**Kick-off: three-deck mobile research robot**

Our indoor survey teams map offices and warehouses, and we build our own field equipment. The software group needs a self-driving three-deck robot to develop exploration routines on real floors. Our technicians will repair it on site with hand tools and catalogue spares. We plan 50 a year.

**Use**
- Carry a 10 kg instrument module, up to 160 x 110 x 70 mm.
- Reach at least 0.9 m/s. Start and hold on a 5 degree ramp with the module.
- Cross 10 mm door sills slowly.
- Stop within 0.35 m on the level, loaded, from full speed. The emergency stop must leave the computer running.
- Turn on the spot inside a 650 mm circle.
- Run 2.5 hours on a charge. On-board supply 24 V; drive power 100 W in all, to suit our chargers and spares.
- Weigh under 25 kg without the module, so that two people can load it into a van.
- Screen between 650 and 850 mm above the floor.
- Dry indoor floors only.

**Rough handling**
- 300 N palm blow on the emergency stop.
- 150 N pressed down near the rim of the top deck: no damage, no falling over.
- 100 N on either of the other decks.

**Must accept**
- Touch monitor 290 x 190 mm, VESA 75.
- Computer 110 x 190 x 52 mm, four M4 on 90 x 170.
- Laser scanner 50 x 50 x 70 mm, four M3 on 40 x 40, with a clear view of the half-circle ahead.
- Full-size cordless keyboard, 434 x 144 mm.
- 22 mm panel switches to IEC 60947-5-1.

**Money and maker**
Aim for 5,000 euros a robot, of which at most 900 for the pieces we have made. The maker is a sheet-metal shop with a small machining corner. It has no aluminium welder, and 50 robots will not pay for moulds or dies. One fitter assembles each robot.

## Design

**What the floor asks of the wheels**

I take 20 kg for the robot and 10 kg for the module. On a 5 degree ramp, 30 kg pulls back with 30 x 9.81 x sin 5° = 26 N. Starting at 0.5 m/s² adds 15 N and rolling about 4 N. On 165 mm tyres that is 45 x 0.0825 / 2 = 1.9 N·m at each of two driven wheels. A catalogue 24 V, 50 W planetary gearmotor with 25:1 gearing gives 3 N·m rated at 120 rpm. That makes 1.04 m/s, and two of them use the 100 W exactly. The driver holds each motor to 6 A, which is 6 N·m at the wheel.

Two wheels steered by their speed difference turn on the spot. Four driven wheels would scrub in every turn and need twice the motors. The unpowered end could stand on one castor or two. I estimate the centre of gravity 62 mm ahead of the axle. With one castor on the centreline, 150 N near the front left rim of the top deck gives 17.8 N·m of overturning against 14.9 N·m of weight, so the robot falls. With two castors 180 mm apart it is 7 against 24. I fit two.

The motors lie on the wheel axis, end to end, with only 4 mm between their encoders. That sets the 310 mm track. The axle is 85 mm behind the deck centre, which leaves the battery room ahead of it.

**An open frame instead of a box**

The shop cannot weld aluminium, and a folded box would hide the wiring from the technician. I stack plates on posts: a base plate and lower deck of 4 mm 5052, and middle and top decks of 3 mm, all 400 mm across. In steel these four would weigh about 8 kg more and break the 25 kg limit. They are laser cut, chamfered 0.4 mm round the rims and anodised. The posts are 20 x 20 slotted 6063 profile, sawn and tapped M5 at both ends: six of 185 mm below, four of 455 mm above. Laser cutting, bending and sawing need no tooling, which suits 50 sets a year.

The four tower posts run through the middle deck. Separate posts for each tier would double the cuts and add joints. They stand 255 mm apart fore and aft, so the 190 mm computer lies between them. Sideways they are only 85 mm apart, which leaves the tower softer that way. Angle brackets clock their feet and carry the middle deck, whose 23 mm windows leave 1.5 mm a side round the posts.

The module bolts to the rear slots of the front tower posts with M5 slot nuts. Its room is 180 x 130 x 80 mm and starts 32 mm above the computer's lid. Its centre lies 65 mm behind the slot face, so it loads the two posts with 98 x 0.065 = 6.4 N·m.

**Wheels that must all touch**

Each gearmotor sits on a 6 mm angle of 6061, milled to take the gearbox's 28 mm pilot and held by two dowels and four M6 bolts. An angle under the plate ties the two brackets together. A turned hub, keyed to the 12 mm shaft, carries the wheel on a pilot. The wheel overhangs the gearbox's face by 33 mm and the two bearings are only 11 mm apart. A loaded wheel carries about 87 N, so the outer bearing sees 87 x 43.5 / 11 = 344 N. Its static rating is about 1,100 N, so this is the tightest place in the drive. A 150 N lean on the top deck right above one wheel can bring that wheel to about 240 N and the bearing to about 950 N, close to its rating, so this has to be tested.

The bought castors are 70 mm high, but the plate's top is only 52 mm above the floor. I hang them through openings from raised bridges. A stiff frame on four wheels rocks, so slotted 0.5 mm shims slide in or out under the bridges' feet until all four wheels touch. There is no suspension.

Above about 2.5 m/s² the robot rears up, and full motor torque could give far more. Small rollers, two at the tail and one under the nose, run 15 mm above the floor. The tail pair stands 170 mm apart on ears of the base plate, 140 mm behind the axle, and lands at about 6 degrees, roughly a third of the balance angle. At the foot of the 5 degree ramp it still clears the floor by 3 mm. The controller ramps every start at 0.5 m/s², which the motors are sized for.

**Stopping without losing the computer**

The stop button has two closed contacts. One drops the motor relay. The other cuts the driver's gate supply and both spring brakes, so a welded relay does not defeat it. The computer has its own fused branch, which the button doesn't break, so it stays on. Each brake holds 0.1 x 25 = 2.5 N·m at the wheel, and the ramp asks 1.1. Together they give 5 / 0.0825 = 61 N, or 2.0 m/s² on 30 kg: 0.27 m from full speed, plus 0.02 m while the coils die away.

The button, charge socket and key switch sit on a 3 mm bent panel at the tail, 78 mm above the floor. That keeps their leads short, but a standing person has to stoop to reach them. That is too slow with the robot on the move, so before release the stop button must go up to the top deck, facing up ahead of the screen, about 700 mm above the floor. Its leads then have to pass two decks, and their way has to be worked out so that a crushed lead cannot bridge both contacts. The model doesn't have this move yet.

**Power and leads**

A 24 V, 12 Ah lithium iron phosphate pack holds 288 Wh, or 115 W for 2.5 hours. Computer, monitor and scanner can draw 79 W together. The pack stands in a folded tray under two straps and leaves to the left between two posts.

The driver board sits in a folded case on a rear post, with keyed, latching plugs through windows in its walls. Leads pass the decks through 30 mm grommets and an edged hatch, or loop round the rim. The right encoder's lead crosses above the tyre, so a clip grips it under the lower deck. Two more clips keep the scanner's lead off the battery.

**Building and mending it**

Castors, rollers and drives go on the base plate first, then panel, posts, tray and wheels. The fitter builds the lower deck aside with its tower posts, computer and sensors, and lowers it on. After that come the shims, the middle deck, the top deck and the monitor, and last the battery, keyboard and mouse. A wheel comes off with four screws.

**Against the brief**

- Module: met for room, with 20 mm to spare in width and depth and 10 mm in height; the grip of its slot nuts is to be tested.
- Speed: met, 1.04 m/s. Ramp: met, 1.9 of 3 N·m to start and 1.1 of 2.5 N·m to hold.
- Sills: to be tested. The rollers clear 10 mm, but a 50 mm castor wheel needs a push of 1.33 times its load to climb it, so the robot needs a slow run-up. From rest the castors' 120 N would ask 160 N, and the motors give at most 12 / 0.0825 = 145 N. If the run-up fails too, larger castor wheels must be fitted.
- Stopping: 0.29 m worked out, to be tested. Braking forwards takes load off the braked tyres, which then need a grip of about 0.8. At 0.6 I expect 0.33 m.
- Turning circle: met, 2 x (200 + 85) = 570 mm.
- Running time: to be tested; 36 W is left for drives, brake coils, small electronics and losses.
- Supply and drive power: met, 24 V and 2 x 50 W.
- Mass: about 20 kg by estimate; to be weighed.
- Screen height: met, with the screen at about 740 mm and the highest point at 746 mm.
- Stop button: missed for reach, as a standing person has to stoop to it. The blow is met on the tail panel. 300 x 26 = 7,800 N·mm on half of the panel's foot gives about 103 MPa, against a yield of 190. On the top deck it has to be worked out afresh, for bending and for tipping. Right above a drive wheel the blow would bring the outer bearing to (87 + 300) x 43.5 / 11 = 1,530 N, well over its rating; ahead of the screen the castors take it.
- Top deck, 150 N: about 36 MPa averaged along the post line, against a yield of 190, but the peak beside the posts is still to be worked out; the wheel bearings under that lean are to be tested. Near the rear rim the robot rocks back onto its tail rollers, and a sudden push is worse than a slow one. I take the centre of gravity as 240 mm up. Then 150 N put on at once and kept up would bring the robot down on a single roller, 97 mm behind the axle, with 2.0 J, and 0.2 J is enough to carry it over. On the pair at 140 mm it lands with 1.0 J and would need 3.1 J to go over. Only a push within 70 mm of the centreline starts this, and the rollers stand outside that, at 85 mm. One of them can then bear about 235 N, which is 78 MPa at the root of its ear, against a yield of 190. A sudden shove, and its shock on the ears, are to be tested.
- Other decks, 100 N: the middle deck's angles are met, at 77 MPa against a yield of about 170. The deck itself averages about 29 MPa across its windows, but its peak at the angles' bolts isn't shown and needs a sum; the grip of the angles' slot nuts is to be tested. The lower deck is thicker and stands on six posts. At the rim, at most 71 mm outside them, 100 N gives it about 9 MPa on average: met, with ample room for a local peak.
- Monitor, computer, scanner and switches: met on their own hole patterns. The view ahead is clear; several leads cross the scan plane behind the scanner. The keyboard fits, but overhangs the deck and only rests on it. Straps or stops, which the model lacks, must hold it and the mouse on the move.
- Cost: not costed. Before release the made pieces must be priced against 900 euros and the whole robot against 5,000. Catalogue drives, sawn profile and untooled sheet serve it.
- Repair: hand tools undo the screws and plugs. Catalogue spares are missed for the driver and controller boards, which are made to order; catalogue boards must replace them.

design.py (build123d, millimetres) builds the pieces and their assembly, and ends with product, the parts list, where each made piece names the folder of its shop programs. Its other words: bodies: what moves as one, the first standing still; joins: how the copies of a body hold; joints: a tree, each at 0 in the pose drawn; couples: gears, screws, belts and cables; rolls: how it runs on the floor; cables: drawn only; order: each copy with the way it comes from, and how far; show: about six seconds of the product at work; along: threaded on before the wire is fixed; in_place: wound, tied or threaded where it sits; carries: the load of its use; yearly: how many are made in a year; spec: the ratings, loads, sizes and flows of such a product; drives: what moves each axis; tools: tool points with their payload; unit: two parts of one bought reducer or screw. Part 1 of 3:

FILE: design.py
"""Three-deck mobile research robot: two driven rear wheels, two front castors. It drives toward +y."""

import math

from build123d import *


# Screws: clearance holes to ISO 273 medium, and the holes of press nuts
CLEAR = {2: 2.4, 3: 3.4, 4: 4.5, 5: 5.5, 6: 6.6}
PITCH = {2: 0.4, 3: 0.5, 4: 0.7, 5: 0.8, 6: 1}
CLINCH_HOLE = {3: 4.2, 4: 5.4}
PLAIN_WASHER = {4: (4.3, 9, 0.8), 5: (5.3, 10, 1)}  # ISO 7089: bore, outside, thickness
SHEET_T, SHEET_R, CORNER_R = 2, 2, 3
SPRUNG = 0.04  # a plug or fuse spreads its socket's contacts by this much

# Plates and decks
DECK_D = 400
PLATE_T, DECK_T = 4, 3
EDGE_BREAK = 0.4  # chamfer on both faces, round the rims and the openings that no screw or rubber covers
BASE_UNDER = 48
BASE_POST_L, TOWER_POST_L = 185, 455
BASE_Z = BASE_UNDER + PLATE_T
LOWER_UNDER = BASE_Z + BASE_POST_L
LOWER_Z = LOWER_UNDER + PLATE_T
TOP_UNDER = LOWER_Z + TOWER_POST_L
TOP_Z = TOP_UNDER + DECK_T
MIDDLE_Z = (LOWER_Z + TOP_Z) / 2
MIDDLE_UNDER = MIDDLE_Z - DECK_T
RECESS_Y, RECESS_R = 10, 4
CABLE_HOLE = 30
UPPER_WAY = (0, -110)
SIDE_WAY, FRONT_WAY = (80, -32), (0, 95)
HATCH_AT, HATCH = (0, -147), (56, 50)
EDGING = 1.2
CLIPS, CLIP_D, CLIP_W, CLIP_T, CLIP_SCREW = [(0, -5), (0, 50)], 4, 10, 1.2, 10  # hold the scanner's lead clear of the battery
ENCODER_CLIP, ENCODER_LEAD = (174, -77), 2.8  # grips the right encoder's lead and holds it clear of the tyre
LOWER_SPARES = [(-120, -50), (-100, -30), (-80, -30), (-100, 10), (-150, 117), (150, 117)]
UPPER_SPARES = [(x, y) for x in (-20, 0, 20) for y in (80, 100, 120)]

# Posts: 20 x 20 profile, slot 6, core tapped M5
POST, POST_R, POST_CORE, POST_THREAD = 20, 1.5, 4.2, 15
SLOT_W, SLOT_LIP, SLOT_ROOM, SLOT_DEEP, SLOT_FLOOR = 6.2, 1.6, 11, 6.1, 5.6
SLOT_R = 0.4
POST_WINDOW = 23  # passes posts that lean or twist a little; the angles place the middle deck
TOWER_X, TOWER_REAR, TOWER_FRONT = 42.5, -170, 85
TOWER_POSTS = [(s * TOWER_X, y) for y in (TOWER_REAR, TOWER_FRONT) for s in (-1, 1)]
REAR_POST, SIDE_POST = (68, -176), (154, 38)
FRONT_POST = (30, 182)
BASE_POSTS = [(s * x, y) for x, y in (REAR_POST, SIDE_POST, FRONT_POST) for s in (-1, 1)]
POST_PIN, POST_PIN_TIGHT, POST_PIN_AT = 6, 5.98, 9  # a dowel in the mouth of its slot clocks each base post
POST_PINS = [(x, y - math.copysign(POST_PIN_AT, y)) for x, y in BASE_POSTS]
ANGLE_LEG, ANGLE_T, ANGLE_W, ANGLE_HOLE = 25, 3, 18, 16
FOOT_BOLTS = [(x, y + POST / 2 + ANGLE_HOLE) for x, y in TOWER_POSTS]
SHELF_BOLTS = [(x, y - math.copysign(POST / 2 + ANGLE_HOLE, y)) for x, y in TOWER_POSTS]

# Drive wheels. Lengths along the axle count outward from the gearbox's face.
WHEEL_D, WHEEL_W, TRACK, AXLE_Y = 165, 45, 310, -85
AXLE_Z = WHEEL_D / 2
TYRE_CROWN, TYRE_SHOULDER, TREAD_DEEP, TREAD_GROOVE, SIPES = 5, 10, 1.5, 2, 30
RIM_D, RIM_W, RIM_WALL, RIM_WEB = 120, 39, 4, 5
RIM_POCKET, RIM_POCKET_PCD, RIM_SKIN = 24, 84, 2  # blind, so that no finger goes through the wheel
FACE_X = 122
WHEEL_MID = TRACK / 2 - FACE_X
GEAR_D, GEAR_L, MOTOR_L, BRAKE_L, ENCODER_L = 42, 39, 60, 14, 7
BRAKE_DISC, BRAKE_DISC_T, BRAKE_GAP = 30, 2.5, 0.1
GEAR_RATIO = 25
BOSS_D, BOSS_H, GEAR_PCD, GEAR_THREAD = 28, 3, 35, 8
JOURNAL_D, BEARING_D, BEARING_W, BEARINGS_AT = 15, 24, 5, (-13, -2)  # 6802
SHAFT_D, SHOULDER, SHAFT_END, SHAFT_THREAD = 12, 4, 31, 10
KEY_W, KEY_L, KEY_AT, KEY_SEAT, KEY_WAY = 4, 20, 18, 2.5, 1.8  # DIN 6885 A 4 x 4 x 20
ROTOR_SHAFT, ARMATURE_D = 5, 27
HUB_D, HUB_L, FLANGE_D, FLANGE_AT, FLANGE_T = 24, 28, 58, 13, 9
WHEEL_BORE, WHEEL_PCD, LEAD_IN = 28, 42, 0.5
PILOT_D = WHEEL_BORE - 0.06
WEB_AT = SHOULDER + FLANGE_AT + FLANGE_T
WASHER_D, WASHER_T = 20, 3
BRACKET_LEG, BRACKET_T, BRACKET_L = 70, 6, 114
BRACKET_HEAD, BRACKET_SLOPE, BRACKET_RIB = 26, 45, 15  # radius round the axle, slope and foot of the shoulders
BRACKET_BLEND, SEAT_LEAD = 10, 0.3
BRACKET_BOLTS = [(x, y) for y in (-47, 47) for x in (21, 60)]
BRACKET_DOWELS = [(40, y) for y in (-47, 47)]
DOWEL_D, DOWEL_L, DOWEL_TIGHT, DOWEL_EASY = 4, 10, 3.98, 4.02  # reamers for the pressed and the sliding end
DOWEL_WIDE = 4.3  # the second dowel only clocks the bracket; its hole takes up the error in their distance
BRACKET_AXLE = AXLE_Z - BASE_Z
RECESS_X = FACE_X + BRACKET_T
DRIVE_BOLTS = [(s * (RECESS_X - x), AXLE_Y + y) for x, y in BRACKET_BOLTS for s in (-1, 1)]
DRIVE_DOWELS = [(s * (RECESS_X - x), AXLE_Y + y) for s in (-1, 1) for x, y in BRACKET_DOWELS]
STIFFENER_L, STIFFENER_W, STIFFENER_H, STIFFENER_T, STIFFENER_HOLE = 250, 25, 15, 3, 15

# Castors
CASTOR_X, CASTOR_Y, CASTOR_WELL = 90, 115, 84
CASTOR_D, CASTOR_W, CASTOR_H, CASTOR_OFF = 50, 20, 70, 23  # wheel, tread, height and trail
CASTOR_PL, CASTOR_PW, CASTOR_PT, CASTOR_HX, CASTOR_HY, CASTOR_HOLE = 60, 60, 2, 48, 48, 6.2  # top plate, for four M6
CASTOR_HUB, CASTOR_AXLE, CASTOR_T, CASTOR_RACE, CASTOR_RH = 25, 6, 2, 40, 8  # fork and swivel bearing
SHIM_T, SHIM_W = 0.5, 14  # slid in or out under a bridge's slackened feet, with the robot on its wheels, until all four touch
BRIDGE_T, BRIDGE_R, BRIDGE_TOP, BRIDGE_L, BRIDGE_W, BRIDGE_TURN = 3, 4, 84, 130, 66, 38
BRIDGE_FEET = (112, 44)
BRIDGE_Z = BASE_Z + SHIM_T
BRIDGE_H = CASTOR_H + BRIDGE_T - BRIDGE_Z

ROLLERS_AT = [(-85, -225), (85, -225), (0, 182)]  # a pair at the tail, far enough back for a sudden push on the top deck's rim, and one under the nose
TAIL_EAR, TAIL_END = (50, 100), -242  # ears of the base plate that carry the tail rollers
ROLLER_D, ROLLER_W, ROLLER_H, ROLLER_AXLE = 25, 13, 33, 5
ROLLER_PLATE, ROLLER_SCREWS = (44, 28), (32, 18)
ROLLER_Z = BASE_UNDER - ROLLER_H + ROLLER_D / 2

# Battery and switchgear
BATTERY, BATTERY_Y, BATTERY_R = (180, 80, 130), 20, 3
TRAY, TRAY_SCREWS, FOAM_T = (186, 86, 13), (150, 50), 4
TRAY_LIP, TRAY_FLARE, TRAY_SIDE = 10, 30, 64  # lips that lead the battery in, their lean, and the side walls' length between the straps
BATTERY_Z = BASE_Z + SHEET_T + FOAM_T
STRAP_X, STRAP_W, STRAP_T, STRAP_SLOT = 45, 20, 1.5, (26, 5)
RELAY_AT, RELAY, RELAY_TAB = (114, -4), (28, 28, 25), 22
MAIN_FUSE_AT, MAIN_FUSE, MAIN_FUSE_SCREWS, FUSE_WAY = (-114, 8), (26, 64, 18), 54, 13
CHARGE_FUSE_Y = -43
PANEL_Y, PANEL_W, PANEL_H = -174, 112, 44
PANEL_T, PANEL_R, PANEL_FOOT = 3, 4, 28  # for a palm's blow on the stop button
PANEL_NUTS = [(-40, 17), (40, 17)]
SWITCH_X, SWITCH_Z = 37, 78
SWITCH_HOLE, SWITCH_NOTCH = 22.3, (3.2, 13)  # IEC 60947-5-1, 22 mm
JACK_HOLE, JACK_FLATS = 12.2, 11.2  # M12 barrel socket 5.5 x 2.5

# Motor driver in its case on the right rear post; every lead plugs in from outside, through a window in the wall
CASE, CASE_X, CASE_Z = (130, 75, 34), 38, 195.5
CASE_Y = REAR_POST[1] + POST / 2
CASE_SCREWS = [(CASE_X - REAR_POST[0], y) for y in (-15, 15)]
SUPPLY_PLUG, MOTOR_PLUG, STOP_PLUG, CONTROL_PLUG = (8, 13, 14), (10, 10, 10), (6, 7, 8), (19, 7, 8)  # width, height, length outside the socket
MOTOR_PORT_X, STOP_PORT_X, PORT_PROUD, PLUG_LATCH, PLUG_PLAY = 30, 45, 1.5, 4, 1
BOARD_T, BOARD_HOLE, BOARD_R = 1.6, 3.2, 2
DRIVER, DRIVER_HOLES = (122, 66), (108, 54)
PEG_HOLE = 3  # for the sockets' snap-in pegs, to Molex's layouts
DRIVER_PEGS = [(0, -25.9), (STOP_PORT_X, -29.9), *[p for s in (-1, 1) for p in ((s * MOTOR_PORT_X, -27.9), (-57.9, s * 5.35))]]
STANDOFF_L, LID_STANDOFF_L = 10, 20
LID_GAP, LID_VENT, LID_VENT_PITCH = 0.5, (30, 3), 9

# On and under the lower deck
COMPUTER, COMPUTER_AT, COMPUTER_SCREWS = (110, 190, 52), (0, -25), (90, 170)
PORT_Z = 34
VIDEO_PORT, USB_PORTS, POWER_PORT, NET_PORT = 72, [(1, 46), (1, 22), (-1, 15)], 62, 80
RECEIVER_PORT = 33
SOUND_PORT = 84
INLET_Y, INLET_PITCH, INLETS = -15, 4.5, 8  # ahead of the inertial unit and the fuse block
IMU, IMU_AT, IMU_SCREWS = (38, 56, 36), (-76, -89), 40
SCANNER_Y, SCANNER, SCANNER_SCREWS = 148, (50, 50, 70), 40
SCANNER_HAT, SCANNER_FEET = (66, 18, 102, 50), 88  # top, height, length, width
CONTROLLER, CONTROLLER_AT, CONTROLLER_HOLES = (58, 70), (132, -8), (50, 62)
FUSE_BLOCK, FUSE_BLOCK_AT, FUSE_BLOCK_SCREWS = (56, 84, 36), (95, -104), 74
FUSE_PITCH, FUSES = 12, 5
LOGIC, LOGIC_AT, LOGIC_SCREWS = (21, 43), (163, -72), 36
CONVERTER, CONVERTER_X, CONVERTER_Y, CONVERTER_SCREWS = (56, 60, 28), 32, -62, 72
USB_HUB, USB_HUB_AT, USB_HUB_LOW = (72, 38, 40), (146, 88), 10
RADIO, RADIO_AT = (70, 24, 14), (96, 139)
TAPE = (40, 20, 2)
SONAR_TURN, SONAR_R = 52, 172  # from straight back; radius of the bracket's heel
SONAR_W, SONAR_DROP, SONAR_FOOT, SONAR_NOTCH = 48, 27, 23, (14, 9)
SONAR_NUTS = [(-16, -16), (16, -16)]
SONAR_BOARD, SONAR_MID, SONAR_CANS, SONAR_CAN = (45, 20), -14.5, 26, (16, 12)
SONAR_SCREWS, SONAR_SPACER = [(-20, -22.5), (20, -22.5)], 3

# A payload bolts to the rear slots of the two front tower posts with M5 slot nuts, over the computer and above the scanner's plane
PAYLOAD, PAYLOAD_UNDER = (180, 130, 80), 325  # its room and the height of its underside
PAYLOAD_AT = (0, TOWER_FRONT - (POST + PAYLOAD[1]) / 2, PAYLOAD_UNDER + PAYLOAD[2] / 2)

# Monitor, keyboard and mouse
MONITOR, MONITOR_Y, MONITOR_BACK, SCREEN = (290, 190, 20), -7, (190, 110, 12), (255, 152)
VESA = 75  # VESA MIS-D 75, four M4
MONITOR_HAT, MONITOR_FEET = (104, 12, 146, 92), (130, 60)  # top, height, length, width
MONITOR_HAT_T = 1.5
KEYBOARD, KEYBOARD_AT, KEYBOARD_TURN = (434, 144), (-14, -42), 9
KEYBOARD_FRONT, KEYBOARD_H, KEY_PITCH, KEY_H = 7, 12, 18.5, 5
KEYBOARD_FEET, KEYBOARD_FOOT = (260, 100), (24, 8, 2)
MOUSE_AT, MOUSE_SEAM = (174, 10), 7
MOUSE_ROWS = [(-48, 12, 9), (-44, 19, 17), (-34, 25, 27), (-16, 28, 34), (4, 27, 34), (24, 26, 28), (40, 22, 19), (48, 14, 11)]  # y, half width, height
TIES_AT = (545, 635)

UP = (Align.CENTER, Align.CENTER, Align.MIN)
DOWN = (Align.CENTER, Align.CENTER, Align.MAX)
SIDES = (-1, 1)


def corners(size, at=(0, 0)):
    return [(at[0] + i * size[0] / 2, at[1] + j * size[1] / 2) for j in SIDES for i in SIDES]


def ends(apart, at=(0, 0)):
    return [(at[0], at[1] + s * apart / 2) for s in SIDES]


def ring(pcd):
    return [(pcd / 2 * math.cos(math.radians(a)), pcd / 2 * math.sin(math.radians(a))) for a in (45, 135, 225, 315)]


def plan(frames, points):
    """Where the points of each frame lie, seen from above."""
    return [tuple((frame * Pos(*p)).position)[:2] for frame in frames for p in points]


BRIDGES = [Pos(s * CASTOR_X, CASTOR_Y) * Rot(0, 0, -s * BRIDGE_TURN) for s in SIDES]
SONARS = [Rot(0, 0, s * SONAR_TURN) * Pos(0, -SONAR_R, LOWER_UNDER) for s in SIDES]
BRIDGE_BOLTS = plan(BRIDGES, corners(BRIDGE_FEET))
CASTOR_BOLTS = plan(BRIDGES, corners((CASTOR_HX, CASTOR_HY)))
ROLLERS = [Pos(*at, BASE_UNDER) for at in ROLLERS_AT]
ROLLER_BOLTS = plan(ROLLERS, corners(ROLLER_SCREWS))
SONAR_BOLTS = plan(SONARS, SONAR_NUTS)
PANEL_BOLTS = [(x, PANEL_Y + y) for x, y in PANEL_NUTS]
UPPER_EMPTY = UPPER_SPARES + BASE_POSTS[:2]
STRAP_WAYS = corners((2 * STRAP_X, TRAY[1] + STRAP_SLOT[1]), (0, BATTERY_Y))
CASTOR_WELLS = [(s * CASTOR_X, CASTOR_Y) for s in SIDES]
STIFFENER_Y = DRIVE_BOLTS[4][1]
CHARGE_FUSE = Pos(0, CHARGE_FUSE_Y, BASE_Z) * Rot(0, 0, 90)
CHARGE_FUSE_BOLTS = plan([CHARGE_FUSE], ends(MAIN_FUSE_SCREWS))
STIFFENER_HOLES = [(x, y - STIFFENER_Y + STIFFENER_HOLE) for x, y in DRIVE_BOLTS[4:] + CHARGE_FUSE_BOLTS]  # the middle two clear the tips of the fuse holder's screws
BASE_M4 = corners(TRAY_SCREWS, (0, BATTERY_Y)) + ends(MAIN_FUSE_SCREWS, MAIN_FUSE_AT) + [(RELAY_AT[0], RELAY_AT[1] + RELAY_TAB)] + CHARGE_FUSE_BOLTS
DECK_M4_ABOVE = ends(FUSE_BLOCK_SCREWS, FUSE_BLOCK_AT) + [(s * SCANNER_FEET / 2, SCANNER_Y) for s in SIDES]
DECK_M4_BELOW = [p for s in SIDES for p in ends(CONVERTER_SCREWS, (s * CONVERTER_X, CONVERTER_Y))]
CLIP_BOLTS = [(x + CLIP_SCREW, y) for x, y in CLIPS] + [(ENCODER_CLIP[0] - CLIP_SCREW, ENCODER_CLIP[1])]
DECK_M3 = corners(CONTROLLER_HOLES, CONTROLLER_AT) + ends(LOGIC_SCREWS, LOGIC_AT)


# ---------------------------------------------------------------- sections

def bent_section(line, t=SHEET_T, r=SHEET_R):
    """Sheet of thickness t along a middle line with bends of inside radius r."""
    points = [Vector(*p) for p in line]
    ways = [(b - a).normalized() for a, b in zip(points, points[1:])]
    lefts = [Vector(-w.Y, w.X) * (t / 2) for w in ways]
    shifts = [lefts[0], *((a + b) / (1 + a.dot(b) / a.dot(a)) for a, b in zip(lefts, lefts[1:])), lefts[-1]]
    with BuildSketch() as section:
        Polygon(*[p - s for p, s in zip(points, shifts)], *[p + s for p, s in zip(points, shifts)][::-1], align=None)
        for p, s, a, b in zip(points[1:], shifts[1:], ways, ways[1:]):
            inward = s * math.copysign(1, a.cross(b).Z)
            fillet(section.vertices().sort_by_distance(p + inward)[0], r)
            fillet(section.vertices().sort_by_distance(p - inward)[0], r + t)
    return section.sketch


def hat_section(top, height, length, t=SHEET_T, r=SHEET_R):
    wall, low, high = (top - t) / 2, t / 2, height - t / 2
    return bent_section([(-length / 2, low), (-wall, low), (-wall, high), (wall, high), (wall, low), (length / 2, low)], t, r)


def channel_section(width, height):
    wall = (width - SHEET_T) / 2
    return bent_section([(-wall, height), (-wall, SHEET_T / 2), (wall, SHEET_T / 2), (wall, height)])


def flared_section(width, height):
    wall, flare = (width - SHEET_T) / 2, math.radians(TRAY_FLARE)
    half = [(wall, SHEET_T / 2), (wall, height), (wall + TRAY_LIP * math.sin(flare), height + TRAY_LIP * math.cos(flare))]
    return bent_section([*[(-x, y) for x, y in half[::-1]], *half])


def angle_section(w, h, t):
    with BuildSketch() as section:
        Polygon((0, 0), (w, 0), (w, t), (t, t), (t, h), (0, h), align=None)
    return section.sketch


def post_section():
    face, floor = POST / 2, POST / 2 - SLOT_DEEP
    half = [(face, SLOT_W / 2), (face - SLOT_LIP, SLOT_W / 2), (face - SLOT_LIP, SLOT_ROOM / 2),
            (floor + (SLOT_ROOM - SLOT_FLOOR) / 2, SLOT_ROOM / 2), (floor, SLOT_FLOOR / 2)]
    with BuildSketch() as section:
        RectangleRounded(POST, POST, POST_R)
        with PolarLocations(0, 4):
            Polygon(*half, *[(x, -y) for x, y in half[::-1]], align=None, mode=Mode.SUBTRACT)
        fillet([v for v in section.vertices() if min(abs(v.X), abs(v.Y)) < SLOT_ROOM / 2 + 0.1], SLOT_R)
        Circle(POST_CORE / 2, mode=Mode.SUBTRACT)
    return section.sketch


def folded_tray(length, width, height):
    """A floor with four flanges folded up, open at the corners."""
    with BuildPart() as tray:
        extrude(Plane.XZ * channel_section(length, height), width / 2 - SHEET_T - SHEET_R, both=True)
        extrude(Plane.YZ * channel_section(width, height), length / 2 - SHEET_T - SHEET_R, both=True)
        fillet([e for e in tray.edges().group_by(Axis.Z)[-1] if e.length < 2 * SHEET_T], CORNER_R)
    return tray.part


def tips(piece, along, across):
    """The edges along one axis that lie at the piece's two ends on another."""
    groups = piece.edges().filter_by(along).group_by(across)
    return groups[0] + groups[-1]


def bare_edges(plate, openings):
    """On both faces of a plate, the edges of its rim and of the openings at these places."""
    faces = plate.faces().filter_by(Plane.XY)
    inner = [w for f in faces for w in f.inner_wires() if any(math.dist(tuple(w.bounding_box().center())[:2], at) < 1 for at in openings)]
    return [e for w in [*(f.outer_wire() for f in faces), *inner] for e in w.edges()]


# ---------------------------------------------------------------- made pieces

def make_base_plate():
    with BuildPart() as plate:
        with BuildSketch() as outline:
            Circle(DECK_D / 2)
            with Locations(*[(x, TAIL_END) for x, y in ROLLERS_AT[:2]]):
                Rectangle(*TAIL_EAR, align=(Align.CENTER, Align.MIN))
            with Locations(*[(s * (RECESS_X + DECK_D / 2), RECESS_Y - DECK_D / 2) for s in SIDES]):
                Rectangle(DECK_D, DECK_D, mode=Mode.SUBTRACT)  # wheel recesses
            fillet(outline.vertices(), RECESS_R)
            with Locations(*STRAP_WAYS):
                SlotOverall(*STRAP_SLOT, mode=Mode.SUBTRACT)
        extrude(amount=PLATE_T)
        with Locations(*CASTOR_WELLS):
            Hole(CASTOR_WELL / 2)
        with Locations(*BASE_POSTS, *BRIDGE_BOLTS):
            Hole(CLEAR[5] / 2)
        with Locations(*DRIVE_BOLTS):
            Hole(CLEAR[6] / 2)
        with Locations(*PANEL_BOLTS):
            Hole(CLEAR[4] / 2)
        with Locations(*DRIVE_DOWELS):
            Hole(DOWEL_TIGHT / 2)
        with Locations(*POST_PINS):
            Hole(POST_PIN_TIGHT / 2)
        with Locations(*BASE_M4, *ROLLER_BOLTS):
            Hole(4 / 2)  # tapped M4
        chamfer(bare_edges(plate, STRAP_WAYS + CASTOR_WELLS), EDGE_BREAK)
    return plate.part


def make_lower_deck():
    with BuildPart() as deck:
        with BuildSketch():
            Circle(DECK_D / 2)
            with Locations(HATCH_AT):
                RectangleRounded(*HATCH, RECESS_R, mode=Mode.SUBTRACT)
        extrude(amount=PLATE_T)
        with Locations(SIDE_WAY, FRONT_WAY):
            Hole(CABLE_HOLE / 2)
        with Locations(*BASE_POSTS, *TOWER_POSTS, *FOOT_BOLTS):
            Hole(CLEAR[5] / 2)
        with Locations(*corners(COMPUTER_SCREWS, COMPUTER_AT), *LOWER_SPARES):
            Hole(CLEAR[4] / 2)
        with Locations(*SONAR_BOLTS, *ends(IMU_SCREWS, IMU_AT)):
            Hole(CLEAR[3] / 2)
        with Locations(*DECK_M4_ABOVE, *DECK_M4_BELOW, *CLIP_BOLTS):
            Hole(4 / 2)  # tapped M4
        with Locations(*DECK_M3):
            Hole(3 / 2)  # tapped M3
        chamfer(bare_edges(deck, LOWER_SPARES), EDGE_BREAK)
    return deck.part


def upper_deck():
    """What the middle and the top deck share."""
    with BuildPart() as deck:
        Cylinder(DECK_D / 2, DECK_T, align=UP)
        with Locations(UPPER_WAY):
            Hole(CABLE_HOLE / 2)
        with Locations(*UPPER_EMPTY):
            Hole(CLEAR[4] / 2)
    return deck.part


def make_middle_deck():
    with BuildPart() as deck:
        add(upper_deck())
        with BuildSketch(), Locations(*TOWER_POSTS):
            RectangleRounded(POST_WINDOW, POST_WINDOW, POST_R)
        extrude(amount=DECK_T, mode=Mode.SUBTRACT)
        with Locations(*SHELF_BOLTS):
            Hole(CLEAR[5] / 2)
        chamfer(bare_edges(deck, TOWER_POSTS + UPPER_EMPTY), EDGE_BREAK)
    return deck.part


def make_top_deck():
    with BuildPart() as deck:
        add(upper_deck())
        with Locations(*TOWER_POSTS):
            Hole(CLEAR[5] / 2)
        with Locations(*corners(MONITOR_FEET, (0, MONITOR_Y))):
            Hole(CLEAR[4] / 2)
        chamfer(bare_edges(deck, UPPER_EMPTY), EDGE_BREAK)
    return deck.part


def post(length):
    with BuildPart() as bar:
        extrude(post_section(), length)
        with Locations((0, 0, POST_THREAD / 2), (0, 0, length - POST_THREAD / 2)):
            Cylinder(5 / 2, POST_THREAD, mode=Mode.SUBTRACT)  # tapped M5
    return bar.part


def make_base_post():
    return post(BASE_POST_L)


def make_tower_post():
    return post(TOWER_POST_L)


def make_angle_bracket():
    with BuildPart() as angle:
        extrude(Plane.YZ * angle_section(ANGLE_LEG, ANGLE_LEG, ANGLE_T), ANGLE_W / 2, both=True)
        with Locations(Pos(0, ANGLE_HOLE, 0), Pos(0, 0, ANGLE_HOLE) * Rot(90, 0, 0)):
            Hole(CLEAR[5] / 2)
    return angle.part


def make_motor_bracket():
    """The heel lies along y; the foot runs toward +x, under the motor."""
    slope = math.radians(BRACKET_SLOPE)
    touch = (BRACKET_HEAD * math.sin(slope), BRACKET_AXLE + BRACKET_HEAD * math.cos(slope))
    half = [touch, (touch[0] + (touch[1] - BRACKET_RIB) / math.tan(slope), BRACKET_RIB), (BRACKET_L / 2, BRACKET_RIB), (BRACKET_L / 2, 0)]
    with BuildPart() as bracket:
        extrude(Plane.XZ * angle_section(BRACKET_LEG, BRACKET_LEG, BRACKET_T), BRACKET_L / 2, both=True)
        with BuildSketch(Plane.YZ) as upright:
            with BuildLine():
                Polyline(*half, *[(-y, z) for y, z in half[::-1]])
                RadiusArc((-touch[0], touch[1]), touch, BRACKET_HEAD)
            make_face()
            fillet([upright.vertices().sort_by_distance((s * half[1][0], BRACKET_RIB))[0] for s in SIDES], BRACKET_BLEND)
        extrude(amount=BRACKET_LEG, mode=Mode.INTERSECT)
        with Locations(Plane.YZ * Pos(0, BRACKET_AXLE)):
            Hole(BOSS_D / 2)  # bored H7 for the gearbox's pilot
            with Locations(*ring(GEAR_PCD)):
                Hole(CLEAR[4] / 2)
        chamfer(bracket.edges().filter_by(GeomType.CIRCLE).filter_by(lambda e: abs(e.radius - BOSS_D / 2) < 0.01), SEAT_LEAD)
        with Locations(*BRACKET_BOLTS):
            Hole(CLEAR[6] / 2)
        for at, d in zip(BRACKET_DOWELS, (DOWEL_EASY, DOWEL_WIDE)):
            with Locations(at):
                Hole(d / 2)
    return bracket.part


def make_cross_stiffener():
    """Drawn with its flat leg on z = 0; it is fitted upside down under the base plate."""
    with BuildPart() as bar:
        extrude(Plane.YZ * angle_section(STIFFENER_W, STIFFENER_H, STIFFENER_T), STIFFENER_L / 2, both=True)
        with Locations(*STIFFENER_HOLES):
            Hole(CLEAR[6] / 2)
    return bar.part


def make_wheel_hub():
    top = FLANGE_AT + FLANGE_T
    with BuildPart() as hub:
        with BuildSketch(Plane.XZ) as half:
            Polygon((SHAFT_D / 2, 0), (HUB_D / 2, 0), (HUB_D / 2, FLANGE_AT), (FLANGE_D / 2, FLANGE_AT), (FLANGE_D / 2, top),
                    (PILOT_D / 2, top), (PILOT_D / 2, HUB_L), (SHAFT_D / 2, HUB_L), align=None)  # bore 12 H7
            chamfer([v for v in half.vertices() if not FLANGE_AT - 1 < v.Y < top + 1 or v.X > WHEEL_PCD / 2], LEAD_IN)
        revolve(axis=Axis.Z)
        Box(SHAFT_D / 2 + KEY_WAY, KEY_W, HUB_L, align=(Align.MIN, Align.CENTER, Align.MIN), mode=Mode.SUBTRACT)  # keyway, DIN 6885
        with Locations(*ring(WHEEL_PCD)):
            Hole(5 / 2)  # tapped M5
    return hub.part


def make_hub_washer():
    with BuildPart() as washer:
        Cylinder(WASHER_D / 2, WASHER_T, align=UP)
        Hole(CLEAR[4] / 2)
    return washer.part


def make_castor_bridge():
    with BuildPart() as bridge:
        extrude(Plane.XZ * hat_section(BRIDGE_TOP, BRIDGE_H, BRIDGE_L, BRIDGE_T, BRIDGE_R), BRIDGE_W / 2, both=True)
        fillet(tips(bridge, Axis.Z, Axis.X), CORNER_R)
        with GridLocations(CASTOR_HX, CASTOR_HY, 2, 2):
            Hole(CLEAR[6] / 2)
        with Locations(*corners(BRIDGE_FEET)):
            Hole(CLEAR[5] / 2)
    return bridge.part


def make_castor_shim():
    with BuildPart() as shim:
        with BuildSketch() as outline:
            Rectangle(SHIM_W, BRIDGE_W)
            with Locations((0, (BRIDGE_FEET[1] - BRIDGE_W) / 2)):
                SlotCenterToCenter(BRIDGE_W, CLEAR[5], rotation=90, mode=Mode.SUBTRACT)  # open, so that it passes both bolts
            with Locations((0, BRIDGE_W / 2)):
                Circle(SHIM_W / 2)  # tab to pull it by
            fillet(outline.vertices().group_by(Axis.Y)[0], 1.5)
        extrude(amount=SHIM_T)
    return shim.part


def make_battery_tray():
    long, wide, high = TRAY
    with BuildPart() as tray:
        extrude(Plane.XZ * flared_section(long, high), wide / 2 - SHEET_T - SHEET_R, both=True)
        extrude(Plane.YZ * flared_section(wide, high), TRAY_SIDE / 2, both=True)
        fillet([e for e in tray.edges() if e.length < 2 * SHEET_T and e.center().Z > high + TRAY_LIP / 2], CORNER_R)
        with Locations(*corners(TRAY_SCREWS)):
            Hole(CLEAR[4] / 2)
    return tray.part


def make_battery_pad():
    with BuildPart() as pad:
        with BuildSketch():
            RectangleRounded(*[size - 2 * (SHEET_T + SHEET_R) for size in TRAY[:2]], 5)
        extrude(amount=FOAM_T)
        with Locations(*corners(TRAY_SCREWS)):
            Hole(10 / 2)  # room for the screw heads
    return pad.part


def make_switch_panel():
    """The face lies on y = 0 and the foot runs toward +y."""
    high = SWITCH_Z - BASE_Z
    with BuildPart() as panel:
        extrude(Plane.YZ * bent_section([(PANEL_T / 2, PANEL_H), (PANEL_T / 2, PANEL_T / 2), (PANEL_FOOT, PANEL_T / 2)], PANEL_T, PANEL_R), PANEL_W / 2, both=True)
        fillet(panel.edges().filter_by(Axis.Y).group_by(Axis.Z)[-1], RECESS_R)
        with BuildSketch(Plane.XZ):
            with Locations((0, high)):
                Circle(JACK_HOLE / 2)
                Rectangle(JACK_FLATS, JACK_HOLE, mode=Mode.INTERSECT)
            with Locations((-SWITCH_X, high), (SWITCH_X, high)):
                Circle(SWITCH_HOLE / 2)
            with Locations((SWITCH_X, high)):
                Rectangle(*SWITCH_NOTCH[::-1], align=(Align.MAX, Align.CENTER))  # keeps the key switch from turning
        extrude(amount=-PANEL_T, mode=Mode.SUBTRACT)
        with Locations(*PANEL_NUTS):
            Hole(CLINCH_HOLE[4] / 2)
    return panel.part


# The mouths of the driver board's sockets, at the board's face: z points out of the case, and y toward its lid
SUPPLY_PORT, STOP_PORT, *MOTOR_PORTS = [Pos(x, -DRIVER[1] / 2 - PORT_PROUD, STANDOFF_L + BOARD_T) * Rot(90, 0, 0) for x in (0, STOP_PORT_X, MOTOR_PORT_X, -MOTOR_PORT_X)]
CONTROL_PORT = Pos(-DRIVER[0] / 2 - PORT_PROUD, 0, STANDOFF_L + BOARD_T) * Rot(90, -90, 0)
DRIVER_PORTS = [(SUPPLY_PORT, SUPPLY_PLUG), (STOP_PORT, STOP_PLUG), (CONTROL_PORT, CONTROL_PLUG), *[(port, MOTOR_PLUG) for port in MOTOR_PORTS]]


def make_driver_case():
    with BuildPart() as case:
        add(folded_tray(*CASE))
        with Locations(*CASE_SCREWS):
            Hole(CLEAR[5] / 2)
        with Locations(*corners(DRIVER_HOLES)):
            Hole(CLINCH_HOLE[3] / 2)
        for port, (wide, high, long) in DRIVER_PORTS:
            with BuildSketch(port), Locations((0, (high + PLUG_LATCH) / 2)):
                RectangleRounded(wide + 2 * PLUG_PLAY, high + PLUG_LATCH + 2 * PLUG_PLAY, PLUG_PLAY)
            extrude(amount=long, mode=Mode.SUBTRACT)
    return case.part


def make_driver_lid():
    with BuildPart() as lid:
        with BuildSketch():
            RectangleRounded(*[size - 2 * (SHEET_T + LID_GAP) for size in CASE[:2]], SHEET_R)
            with GridLocations(LID_VENT_PITCH, 0, 9, 1):
                SlotOverall(*LID_VENT, rotation=90, mode=Mode.SUBTRACT)
        extrude(amount=SHEET_T)
        with Locations(*corners(DRIVER_HOLES)):
            Hole(CLEAR[3] / 2)
    return lid.part


def bare_board(size, holes):
    with BuildPart() as board:
        with BuildSketch():
            RectangleRounded(*size, BOARD_R)
        extrude(amount=BOARD_T)
        with Locations(*corners(holes)):
            Hole(BOARD_HOLE / 2)
    return board.part


def make_driver_board():
    with BuildPart() as board:
        add(bare_board(DRIVER, DRIVER_HOLES))
        with Locations(*DRIVER_PEGS):
            Hole(PEG_HOLE / 2)
    return board.part


def make_controller_board():
    return bare_board(CONTROLLER, CONTROLLER_HOLES)


def make_scanner_bracket():
    with BuildPart() as bracket:
        extrude(Plane.XZ * hat_section(*SCANNER_HAT[:3]), SCANNER_HAT[3] / 2, both=True)
        fillet(tips(bracket, Axis.Z, Axis.X), CORNER_R)
        with GridLocations(SCANNER_SCREWS, SCANNER_SCREWS, 2, 2):
            Hole(CLEAR[3] / 2)
        with GridLocations(SCANNER_FEET, 0, 2, 1):
            Hole(CLEAR[4] / 2)
    return bracket.part


def make_monitor_bracket():
    with BuildPart() as bracket:
        extrude(Plane.XZ * hat_section(*MONITOR_HAT[:3], MONITOR_HAT_T, MONITOR_HAT_T), MONITOR_HAT[3] / 2, both=True)
        fillet(tips(bracket, Axis.Z, Axis.X), CORNER_R)
        with GridLocations(VESA, VESA, 2, 2):
            Hole(CLEAR[4] / 2)
        with Locations(*corners(MONITOR_FEET)):
            Hole(CLINCH_HOLE[4] / 2)
    return bracket.part


def make_sonar_bracket():
    """Hangs under z = 0; the foot runs toward -y, the way that the sensor looks."""
    with BuildPart() as bracket:
        extrude(Plane.YZ * bent_section([(-SONAR_FOOT, -SHEET_T / 2), (-SHEET_T / 2, -SHEET_T / 2), (-SHEET_T / 2, -SONAR_DROP)]), SONAR_W / 2, both=True)
        fillet(bracket.edges().filter_by(Axis.Z).group_by(Axis.Y)[0] + bracket.edges().filter_by(Axis.Y).group_by(Axis.Z)[0], CORNER_R)
        with BuildSketch(Plane.XZ):
            with Locations((0, -SONAR_DROP)):
                Rectangle(*SONAR_NOTCH, align=(Align.CENTER, Align.MIN))  # for the sensor's socket
            with Locations(*SONAR_SCREWS):
                Circle(2 / 2)  # tapped M2
        extrude(amount=SHEET_T, mode=Mode.SUBTRACT)
        with Locations(*SONAR_NUTS):
            Hole(CLINCH_HOLE[3] / 2)
    return bracket.part


# ---------------------------------------------------------------- bought: gearmotor and wheel

def make_gearbox():
    with BuildPart() as box:
        with BuildSketch(Plane.XZ):
            inner, outer = BEARINGS_AT
            Polygon((6, -GEAR_L), (GEAR_D / 2, -GEAR_L), (GEAR_D / 2, 0), (BOSS_D / 2 - 0.01, 0), (BOSS_D / 2 - 0.01, BOSS_H), (BEARING_D / 2, BOSS_H),
                    (BEARING_D / 2, outer), (BEARING_D / 2 - 1, outer), (BEARING_D / 2 - 1, inner + BEARING_W), (BEARING_D / 2, inner + BEARING_W),
                    (BEARING_D / 2, inner), (GEAR_D / 2 - 3, inner), (GEAR_D / 2 - 3, 3 - GEAR_L), (6, 3 - GEAR_L), align=None)
        revolve(axis=Axis.Z)
        with Locations(*ring(GEAR_PCD)):
            Hole(4 / 2, GEAR_THREAD)
    return box.part


def make_gearbox_bearing():
    with BuildPart() as bearing:
        with BuildSketch(Plane.XZ), Locations(((JOURNAL_D + BEARING_D) / 4, BEARING_W / 2)):
            Rectangle((BEARING_D - JOURNAL_D) / 2, BEARING_W)
            with GridLocations(0, BEARING_W, 1, 2):
                Rectangle(2, 0.8, mode=Mode.SUBTRACT)  # the shields lie below the rings' faces
        revolve(axis=Axis.Z)
    return bearing.part


def make_output_shaft():
    carrier = BEARINGS_AT[0] - 1
    with BuildPart() as shaft:
        with BuildSketch(Plane.XZ):
            Polygon((0, carrier - 4), (16, carrier - 4), (16, carrier), (8.5, carrier), (8.5, BEARINGS_AT[0]), (JOURNAL_D / 2 - 0.02, BEARINGS_AT[0]),
                    (JOURNAL_D / 2 - 0.02, SHOULDER), (SHAFT_D / 2 - 0.01, SHOULDER), (SHAFT_D / 2 - 0.01, SHAFT_END), (0, SHAFT_END), align=None)
        revolve(axis=Axis.Z)
        chamfer(shaft.edges().filter_by(GeomType.CIRCLE).sort_by(Axis.Z)[-1], LEAD_IN)
        with Locations((0, 0, carrier - 4)), PolarLocations(11, 3):
            Cylinder(6.5, GEAR_L + carrier - 8, align=DOWN)  # planets of both stages
        with BuildSketch(Plane.YZ.offset(SHAFT_D / 2 - KEY_SEAT)), Locations((0, KEY_AT)):
            SlotOverall(KEY_L, KEY_W, rotation=90)
        extrude(amount=KEY_W, mode=Mode.SUBTRACT)
        with Locations((0, 0, SHAFT_END)):
            Hole(4 / 2, SHAFT_THREAD)
    return shaft.part


def make_motor_stator():
    with BuildPart() as motor:
        with Locations((0, 0, -GEAR_L - MOTOR_L / 2)):
            Cylinder(GEAR_D / 2 - 0.2, MOTOR_L)
            Cylinder(GEAR_D / 2 - 2, MOTOR_L - 8, mode=Mode.SUBTRACT)
            Cylinder(GEAR_D / 2 - 2, 34)  # magnets
            Cylinder(ARMATURE_D / 2 + 0.5, 34, mode=Mode.SUBTRACT)
            Cylinder(ROTOR_SHAFT / 2 + 0.03, MOTOR_L, mode=Mode.SUBTRACT)
        with Locations((0, -GEAR_D / 2 - 3.5, 8 - GEAR_L - MOTOR_L)):
            Box(12, 9, 12)  # four-pole socket for motor and brake
    return motor.part


def make_motor_rotor():
    rear = -GEAR_L - MOTOR_L
    with BuildPart() as rotor:
        with Locations((0, 0, rear - BRAKE_L - 4)):
            Cylinder(ROTOR_SHAFT / 2, MOTOR_L + BRAKE_L + 9, align=UP)
            Cylinder(12, 3, align=UP)  # encoder disc
        with Locations((0, 0, rear - BRAKE_GAP)):
            Cylinder(BRAKE_DISC / 2, BRAKE_DISC_T, align=DOWN)  # brake disc
        with Locations((0, 0, rear + MOTOR_L / 2)):
            Cylinder(ARMATURE_D / 2, 36)
        with Locations((0, 0, rear + 4.2)):
            Cylinder(6, MOTOR_L - 8.4, align=UP)  # commutator and thrust collars
        with Locations((0, 0, 4 - GEAR_L)):
            Cylinder(4, 10, align=UP)  # sun pinion
    return rotor.part


def make_motor_brake():
    """Springs clamp the rotor's disc against the motor's end when the coil is off; drawn released."""
    with BuildPart() as brake:
        with Locations((0, 0, -GEAR_L - MOTOR_L)):
            Cylinder(GEAR_D / 2 - 1, BRAKE_L, align=DOWN)  # coil, springs and pressure plate as one
            Hole(BRAKE_DISC / 2 + 1, BRAKE_DISC_T + 2 * BRAKE_GAP)
            Hole(ROTOR_SHAFT / 2 + 1, BRAKE_L)
    return brake.part


def make_encoder():
    with BuildPart() as encoder:
        with Locations((0, 0, -GEAR_L - MOTOR_L - BRAKE_L)):
            Cylinder(GEAR_D / 2 - 2, ENCODER_L, align=DOWN)
            with Locations((0, GEAR_D / 2, -ENCODER_L / 2)):
                Box(12, 8, 5)  # four-pole socket
            Cylinder(GEAR_D / 2 - 4, ENCODER_L - 2, align=DOWN, mode=Mode.SUBTRACT)
            with Locations((0, 15, -ENCODER_L / 2)):
                Box(8, 4.5, 5)  # reading head
    return encoder.part


def make_parallel_key():
    with BuildPart() as key:
        with BuildSketch():
            SlotOverall(KEY_L, KEY_W)
        extrude(amount=KEY_W)
        chamfer(key.edges().filter_by(Plane.XY), 0.2)
    return key.part


def tyre_section(less=0):
    """Across the tyre, x being the radius; less goes that far under the tread."""
    edge, top = WHEEL_W / 2, WHEEL_D / 2 - less
    with BuildSketch() as section:
        with BuildLine():
            Polyline((top - TYRE_CROWN, edge), (RIM_D / 2, edge), (RIM_D / 2, -edge), (top - TYRE_CROWN, -edge))
            ThreePointArc((top - TYRE_CROWN, -edge), (top, 0), (top - TYRE_CROWN, edge))
        make_face()
        fillet(section.vertices().group_by(Axis.X)[-1], TYRE_SHOULDER)
        chamfer(section.vertices().group_by(Axis.X)[0], (WHEEL_W - RIM_W) / 2)
    return section.sketch


def make_tyre():
    with BuildPart() as tyre:
        with BuildSketch(Plane.XZ):
            add(tyre_section())
            with Locations((WHEEL_D / 2, 0)), GridLocations(0, WHEEL_W / 5, 1, 2):
                Rectangle(2 * TREAD_DEEP, TREAD_GROOVE, mode=Mode.SUBTRACT)
        revolve(axis=Axis.Z)
        with PolarLocations(WHEEL_D / 2 - 1, SIPES), Locations(*[Pos(0, 0, s * 15) * Rot(0, -s * 20, 0) * Rot(s * 25, 0, 0) for s in SIDES]):
            Box(6, TREAD_GROOVE, 16, mode=Mode.SUBTRACT)
    return tyre.part


def make_rim():
    web = WEB_AT - WHEEL_MID
    with BuildPart() as rim:
        Cylinder(RIM_D / 2, RIM_W)
        Hole(RIM_D / 2 - RIM_WALL)
        with BuildSketch(Plane.XY.offset(web)):
            Circle(RIM_D / 2 - RIM_WALL)
            Circle(WHEEL_BORE / 2, mode=Mode.SUBTRACT)
            with Locations(*ring(WHEEL_PCD)):
                Circle(CLEAR[5] / 2, mode=Mode.SUBTRACT)
        extrude(amount=RIM_WEB)
        with Locations((0, 0, web + RIM_WEB)), PolarLocations(RIM_POCKET_PCD / 2, 6):
            Hole(RIM_POCKET / 2, RIM_WEB - RIM_SKIN)
        chamfer(rim.edges().filter_by(GeomType.CIRCLE).filter_by(lambda e: abs(e.radius - WHEEL_BORE / 2) < 0.01), 0.8)
    return rim.part


# ---------------------------------------------------------------- bought: castors and anti-tip rollers

def make_castor_plate():
    with BuildPart() as plate:
        with Locations((0, 0, -CASTOR_PT / 2)):
            Box(CASTOR_PL, CASTOR_PW, CASTOR_PT)
        fillet(plate.edges().filter_by(Axis.Z), 2.5 * CASTOR_PT)
        with GridLocations(CASTOR_HX, CASTOR_HY, 2, 2):
            Hole(CASTOR_HOLE / 2)
        with Locations((0, 0, -CASTOR_PT)):  # upper ball race
            Cone(0.36 * CASTOR_RACE, 0.46 * CASTOR_RACE, 0.45 * CASTOR_RH, rotation=(180, 0, 0), align=(Align.CENTER, Align.CENTER, Align.MIN))
        floor = CASTOR_PT + CASTOR_RH + CASTOR_T
        with Locations((0, 0, -floor / 2 - 0.2)):  # king pin, riveted under the fork
            Cylinder(CASTOR_AXLE / 2 + 1, floor + 0.4 - CASTOR_PT)
        with Locations((0, 0, -floor - 0.2)):
            Cone(0.8 * CASTOR_AXLE + 1, 0.6 * CASTOR_AXLE, 0.3 * CASTOR_AXLE, rotation=(180, 0, 0), align=(Align.CENTER, Align.CENTER, Align.MIN))
        Cylinder(0.8 * CASTOR_AXLE, CASTOR_PT, mode=Mode.SUBTRACT)  # the pin's head lies sunk in the plate
    return plate.part


def make_castor_fork():
    top, axle = -CASTOR_PT - CASTOR_RH, CASTOR_D / 2 - CASTOR_H
    with BuildPart() as fork:
        with BuildSketch(Plane.YZ):  # bent sheet: a crown and two legs
            with Locations((0, top - CASTOR_H)):
                RectangleRounded(CASTOR_HUB + 2 * CASTOR_T, 2 * CASTOR_H, 2.5 * CASTOR_T)
                RectangleRounded(CASTOR_HUB, 2 * CASTOR_H - 2 * CASTOR_T, 1.5 * CASTOR_T, mode=Mode.SUBTRACT)
        extrude(amount=2 * CASTOR_D, both=True)
        with BuildSketch(Plane.XZ):  # outline from the side
            with Locations((-CASTOR_OFF, axle)):
                Circle(1.3 * CASTOR_AXLE)
            with Locations((0, top - CASTOR_RH / 2)):
                Rectangle(CASTOR_RACE, CASTOR_RH)
            make_hull()
        extrude(amount=CASTOR_D, both=True, mode=Mode.INTERSECT)
        with Locations((0, 0, top)):  # lower ball race
            Cone(CASTOR_RACE / 2, 0.46 * CASTOR_RACE, 0.5 * CASTOR_RH, align=(Align.CENTER, Align.CENTER, Align.MIN))
        with Locations((0, 0, top)):
            Cylinder(CASTOR_AXLE / 2 + 1.1, 3 * CASTOR_RH, mode=Mode.SUBTRACT)
        with Locations(Location((-CASTOR_OFF, 0, axle), (90, 0, 0))):
            Cylinder(CASTOR_AXLE / 2, CASTOR_HUB + 2 * CASTOR_T + 1.6 * CASTOR_AXLE)
        for side in (-1, 1):  # bolt head and nut
            with BuildSketch(Plane((-CASTOR_OFF, side * (CASTOR_HUB / 2 + CASTOR_T), axle), (1, 0, 0), (0, side, 0))):
                RegularPolygon(0.8 * CASTOR_AXLE, 6, major_radius=False)
            extrude(amount=0.65 * CASTOR_AXLE)
    return fork.part


def make_castor_wheel():
    with BuildPart() as wheel:
        with Locations(Location((-CASTOR_OFF, 0, CASTOR_D / 2 - CASTOR_H), (90, 0, 0))):
            Cylinder(CASTOR_D / 2, CASTOR_W)
        fillet(wheel.edges().filter_by(GeomType.CIRCLE), 0.16 * CASTOR_W)
        for side in (-1, 1):
            with Locations(Location((-CASTOR_OFF, side * CASTOR_W / 2, CASTOR_D / 2 - CASTOR_H), (90, 0, 0))):
                Cylinder(0.38 * CASTOR_D, 0.06 * CASTOR_W, mode=Mode.SUBTRACT)  # the rim lies in from the tread
                Cylinder(0.33 * CASTOR_D, 0.6 * CASTOR_W, mode=Mode.SUBTRACT)
        with Locations(Location((-CASTOR_OFF, 0, CASTOR_D / 2 - CASTOR_H), (90, 0, 0))):
            Cylinder(0.9 * CASTOR_AXLE + 2, CASTOR_HUB - 0.4)
            Cylinder(CASTOR_AXLE / 2 + 0.1, 2 * CASTOR_HUB, mode=Mode.SUBTRACT)
    return wheel.part


def make_roller_fork():
    """Hangs under z = 0; the axle lies along x."""
    axle, inside = ROLLER_Z - BASE_UNDER, ROLLER_W + 1
    with BuildPart() as fork:
        with BuildSketch():
            RectangleRounded(*ROLLER_PLATE, CORNER_R)
        extrude(amount=-SHEET_T)
        with Locations(*corners(ROLLER_SCREWS)):
            Hole(CLEAR[4] / 2)
        with BuildSketch(Plane.YZ.offset(inside / 2), Plane.YZ.offset(-inside / 2 - SHEET_T)):
            Polygon((-ROLLER_AXLE, axle), (ROLLER_AXLE, axle), (ROLLER_D / 2, -SHEET_T), (-ROLLER_D / 2, -SHEET_T), align=None)
            with Locations((0, axle)):
                Circle(ROLLER_AXLE)
        extrude(amount=SHEET_T)
        with Locations(Pos(0, 0, axle) * Rot(0, 90, 0)):
            Cylinder(ROLLER_AXLE / 2, inside + 3 * SHEET_T)  # riveted axle
    return fork.part

def make_roller():
    with BuildPart() as roller:
        with Locations(Pos(0, 0, ROLLER_Z - BASE_UNDER) * Rot(0, 90, 0)):
            Cylinder(ROLLER_D / 2, ROLLER_W)
            fillet(roller.edges().filter_by(GeomType.CIRCLE), 2)
            Hole(ROLLER_AXLE / 2 + 0.1)
    return roller.part


# ---------------------------------------------------------------- bought: supply and switchgear

def make_battery():
    with BuildPart() as pack:
        Box(*BATTERY, align=UP)
        fillet(pack.edges(), BATTERY_R)
        with Locations((-72, -BATTERY[1] / 2, 105)):
            Box(22, 12, 12)  # load socket
        with Locations((-15, -BATTERY[1] / 2, 105)):
            Box(12, 12, 8)  # charge socket
    return pack.part


def make_battery_strap():
    side, top = TRAY[1] / 2, BATTERY_Z + BATTERY[2] - BASE_UNDER
    with BuildPart() as strap:
        with BuildSketch(Plane.YZ) as loop:
            Polygon((-side, 0), (side, 0), (side, PLATE_T), (BATTERY[1] / 2, top), (-BATTERY[1] / 2, top), (-side, PLATE_T), align=None)
            inside = fillet(loop.vertices().group_by(Axis.Y)[-1], BATTERY_R)
            offset(amount=STRAP_T)
            add(inside, mode=Mode.SUBTRACT)
        extrude(amount=STRAP_W / 2, both=True)
        with Locations((0, 20, top + 0.5)):
            Box(STRAP_W + 6, 14, 4, align=UP)  # buckle
    return strap.part


def make_relay():
    with BuildPart() as relay:
        Box(*RELAY, align=UP)
        fillet(relay.edges().filter_by(Axis.Z), 2)
        with BuildSketch(), Locations((0, RELAY_TAB / 2)):
            SlotCenterToCenter(RELAY_TAB, 14, rotation=90)
        extrude(amount=SHEET_T)
        with Locations((0, RELAY_TAB)):
            Hole(CLEAR[4] / 2)
        with Locations((0, 0, RELAY[2])), PolarLocations(8, 4):
            Box(4, 8, 14, align=UP)  # 6.3 mm blades in their receptacles
    return relay.part


def make_fuse_holder(ways):
    with BuildPart() as holder:
        Box(*MAIN_FUSE[:2], SHEET_T, align=UP)
        fillet(holder.edges().filter_by(Axis.Z), 5)
        Box(MAIN_FUSE[0], MAIN_FUSE_SCREWS - 12, MAIN_FUSE[2], align=UP)
        with Locations(*ends(MAIN_FUSE_SCREWS)):
            Hole(CLEAR[4] / 2)
        with Locations((0, -15, MAIN_FUSE[2])):
            Cylinder(4.5, 5, align=UP)  # feed stud under its cap
        with Locations((0, 0, MAIN_FUSE[2])), GridLocations(FUSE_WAY, 0, ways, 1):
            Box(11, 4, 8, align=DOWN, mode=Mode.SUBTRACT)
            with Locations((0, 15)):
                Cylinder(4.5, 5, align=UP)  # a capped outlet stud for each fuse
    return holder.part


def make_blade_fuse():
    with BuildPart() as fuse:
        Box(11, 4 + SPRUNG, 16)  # mini blade, ISO 8820-3
        chamfer(fuse.edges().group_by(Axis.Z)[0], LEAD_IN)
    return fuse.part


def make_fuse_block():
    wide, long, high = FUSE_BLOCK
    with BuildPart() as block:
        Box(wide, long, SHEET_T, align=UP)
        fillet(block.edges().filter_by(Axis.Z), 4)
        Box(wide, long - 20, 14, align=UP)
        Box(24, long - 20, high, align=UP)
        fillet(block.edges().group_by(Axis.Z)[-1], 2)
        with Locations((0, 0, high)), GridLocations(0, FUSE_PITCH, 1, FUSES):
            Box(11, 4, 8, align=DOWN, mode=Mode.SUBTRACT)
        with Locations((21, 0, 14)), GridLocations(0, FUSE_PITCH, 1, FUSES):
            Box(10, 10, 6, align=UP)  # a two-pole outlet for each fuse
        with Locations((-21, 0, 14)), GridLocations(0, 2 * FUSE_PITCH, 1, 3):
            Cylinder(5, 6, align=UP)  # feed stud and two studs of the negative bus
        with Locations(*ends(FUSE_BLOCK_SCREWS)):
            Hole(CLEAR[4] / 2)
    return block.part


def make_converter():
    wide, long, high = CONVERTER
    with BuildPart() as case:
        Box(wide, long, high, align=UP)
        fillet(case.edges().filter_by(Axis.Z), 3)
        with Locations((0, 0, high)), GridLocations(6, 0, 8, 1):
            Box(3, long, 6, align=DOWN, mode=Mode.SUBTRACT)  # fins
        with BuildSketch():
            SlotCenterToCenter(CONVERTER_SCREWS, 12, rotation=90)
        extrude(amount=SHEET_T)
        with Locations(*ends(CONVERTER_SCREWS)):
            Hole(CLEAR[4] / 2)
        with Locations((17, 0, 15)):
            Box(14, long + 8, 8)  # inlet and outlet sockets
    return case.part


def make_logic_converter():
    with BuildPart() as module:
        Box(*LOGIC, BOARD_T, align=UP)
        with Locations(*ends(LOGIC_SCREWS)):
            Hole(BOARD_HOLE / 2)
        with Locations((-4, 0, BOARD_T)):
            Box(11, 11, 7, align=UP)  # coil
            with Locations(*ends(20)):
                Cylinder(4, 10, align=UP)
        with Locations((6.5, 0, BOARD_T)), Locations(*ends(18)):
            Box(7, 10, 8, align=UP)  # terminals
    return module.part


def make_stop_body():
    with BuildPart() as body:
        Cylinder(29.5 / 2, 11, align=UP)
        fillet(body.edges().group_by(Axis.Z)[-1], 1.2)
        Cylinder(22 / 2, 13, align=DOWN)
        with Locations((0, 0, 11)):
            Hole(9.15, 6)  # the head's stem slides here
    return body.part


def make_stop_head():
    with BuildPart() as head:
        with Locations((0, 0, 18)):
            Cylinder(40 / 2, 14, align=UP)
        fillet(head.edges().group_by(Axis.Z)[-1], 6)
        fillet(head.edges().group_by(Axis.Z)[0], 1.5)
        with Locations((0, 0, 10)):
            Cylinder(9, 8, align=UP)
        with BuildSketch(Plane.XY.offset(32)):
            for a in (0, 120, 240):
                SlotArc(CenterArc((0, 0), 11, a, 80), 2.5)  # moulded arcs that show the way to turn
        extrude(amount=-0.7, mode=Mode.SUBTRACT)
    return head.part


def make_switch_nut():
    with BuildPart() as nut:
        with BuildSketch(Plane.XY.offset(-PANEL_T)):
            Circle(14.3)
            Circle(22 / 2, mode=Mode.SUBTRACT)
            with PolarLocations(14.6, 12):
                Circle(1.2, mode=Mode.SUBTRACT)
        extrude(amount=-5)
    return nut.part


def make_switch_contacts(blocks):
    with BuildPart() as block:
        with Locations((0, 0, -13)):
            Box(29, 38, 14, align=DOWN)  # carrier, latched on the barrel
        fillet(block.edges().filter_by(Axis.Z), 2)
        with Locations((0, 0, -27)):
            Box(10 * blocks, 38, 20, align=DOWN)
        with Locations((0, 0, -47)), GridLocations(10, 28, blocks, 2):
            Hole(3, 2)  # terminal screws, sunk
    return block.part


def make_key_switch_body():
    with BuildPart() as body:
        Cylinder(30 / 2, 9, align=UP)
        chamfer(body.edges().group_by(Axis.Z)[-1], 1.5)
        Cylinder(22 / 2, 13, align=DOWN)
        with Locations((0, 11.5, 0)):
            Box(3, 2.4, 1.6, align=DOWN)  # lug in the hole's notch
        with Locations((0, 0, 9)):
            Hole(9.6, 7)
    return body.part


def make_key_switch_lock():
    with BuildPart() as lock:
        with Locations((0, 0, 2)):
            Cylinder(9.5, 8.5, align=UP)
        chamfer(lock.edges().group_by(Axis.Z)[-1], 0.6)
        with Locations((0, 0, 10.5)):
            Box(2, 8, 6, align=DOWN, mode=Mode.SUBTRACT)
        with Locations((0, 3.25, 7.5)):
            Box(2, 1.5, 2)  # the tumbler traps the key while it is switched on
    return lock.part


def make_switch_key():
    with BuildPart() as key:
        with BuildSketch(Plane.YZ):
            with Locations((0, 4.5)):
                Rectangle(8, 12, align=(Align.CENTER, Align.MIN))
            with Locations((3.25, 7.5)):
                Rectangle(1.5, 2, mode=Mode.SUBTRACT)
            with Locations((0, 23)):
                RectangleRounded(20, 18, 7)
            with Locations((0, 27)):
                Circle(2.5, mode=Mode.SUBTRACT)
        extrude(amount=1, both=True)
    return key.part


def make_charge_socket():
    with BuildPart() as socket:
        Cylinder(12 / 2, 14, align=DOWN)
        Box(12, 11, 28, mode=Mode.INTERSECT)  # two flats keep it from turning
        Cylinder(13.8 / 2, 2, align=UP)
        chamfer(socket.edges().group_by(Axis.Z)[-1], 0.5)
        with Locations((0, 0, -8)):
            Cylinder(6.3 / 2, 10, align=UP, mode=Mode.SUBTRACT)
            Cylinder(2.5 / 2, 9, align=UP)
        with Locations((0, 0, -14)), Locations(*ends(3)):
            Box(2.2, 0.4, 4.5, align=DOWN)  # solder tags
    return socket.part


def make_charge_socket_nut():
    with BuildPart() as nut:
        with BuildSketch(Plane.XY.offset(-PANEL_T)):
            RegularPolygon(14 / 2, 6, major_radius=False)
            Circle(12 / 2, mode=Mode.SUBTRACT)
        extrude(amount=-4)
    return nut.part


# ---------------------------------------------------------------- bought: computer, sensors, peripherals

USB_SHELL, VIDEO_SHELL, NET_SHELL, PORT_DEEP = (12, 4.5), (14, 4.5), (11.7, 8), 9  # USB-A, HDMI-A, 8P8C
BARREL, SOUND_JACK = (5.5, PORT_DEEP), (3.5, 14.5)  # bore and depth for a 5.5 x 2.5 barrel plug and a 3.5 mm jack plug, IEC 60603-11


def side_port(side, y, z=PORT_Z):
    return Location(Plane((side * COMPUTER[0] / 2, y, z), x_dir=(0, 1, 0), z_dir=(side, 0, 0)))


def monitor_port(x):
    return Pos(x, -MONITOR_BACK[1] / 2, MONITOR_BACK[2] / 2) * Rot(90, 0, 0)


COMPUTER_VIDEO, COMPUTER_POWER, COMPUTER_NET = side_port(1, VIDEO_PORT), side_port(-1, POWER_PORT, 12), side_port(-1, NET_PORT, 14)
COMPUTER_USB, COMPUTER_RECEIVER = [side_port(*p) for p in USB_PORTS], side_port(-1, RECEIVER_PORT)
MONITOR_POWER, MONITOR_VIDEO, MONITOR_USB = monitor_port(-45), monitor_port(38), monitor_port(62)
COMPUTER_SOUND, MONITOR_SOUND = side_port(1, SOUND_PORT, 14), monitor_port(16)
HUB_SLOPE = math.degrees(math.atan2(USB_HUB[2] - USB_HUB_LOW, USB_HUB[0] - 12))
HUB_PORT = Pos(USB_HUB[0] / 2 - 6, 8, USB_HUB[2] - 4) * Rot(0, math.degrees(math.atan2(8, 12)), 90)
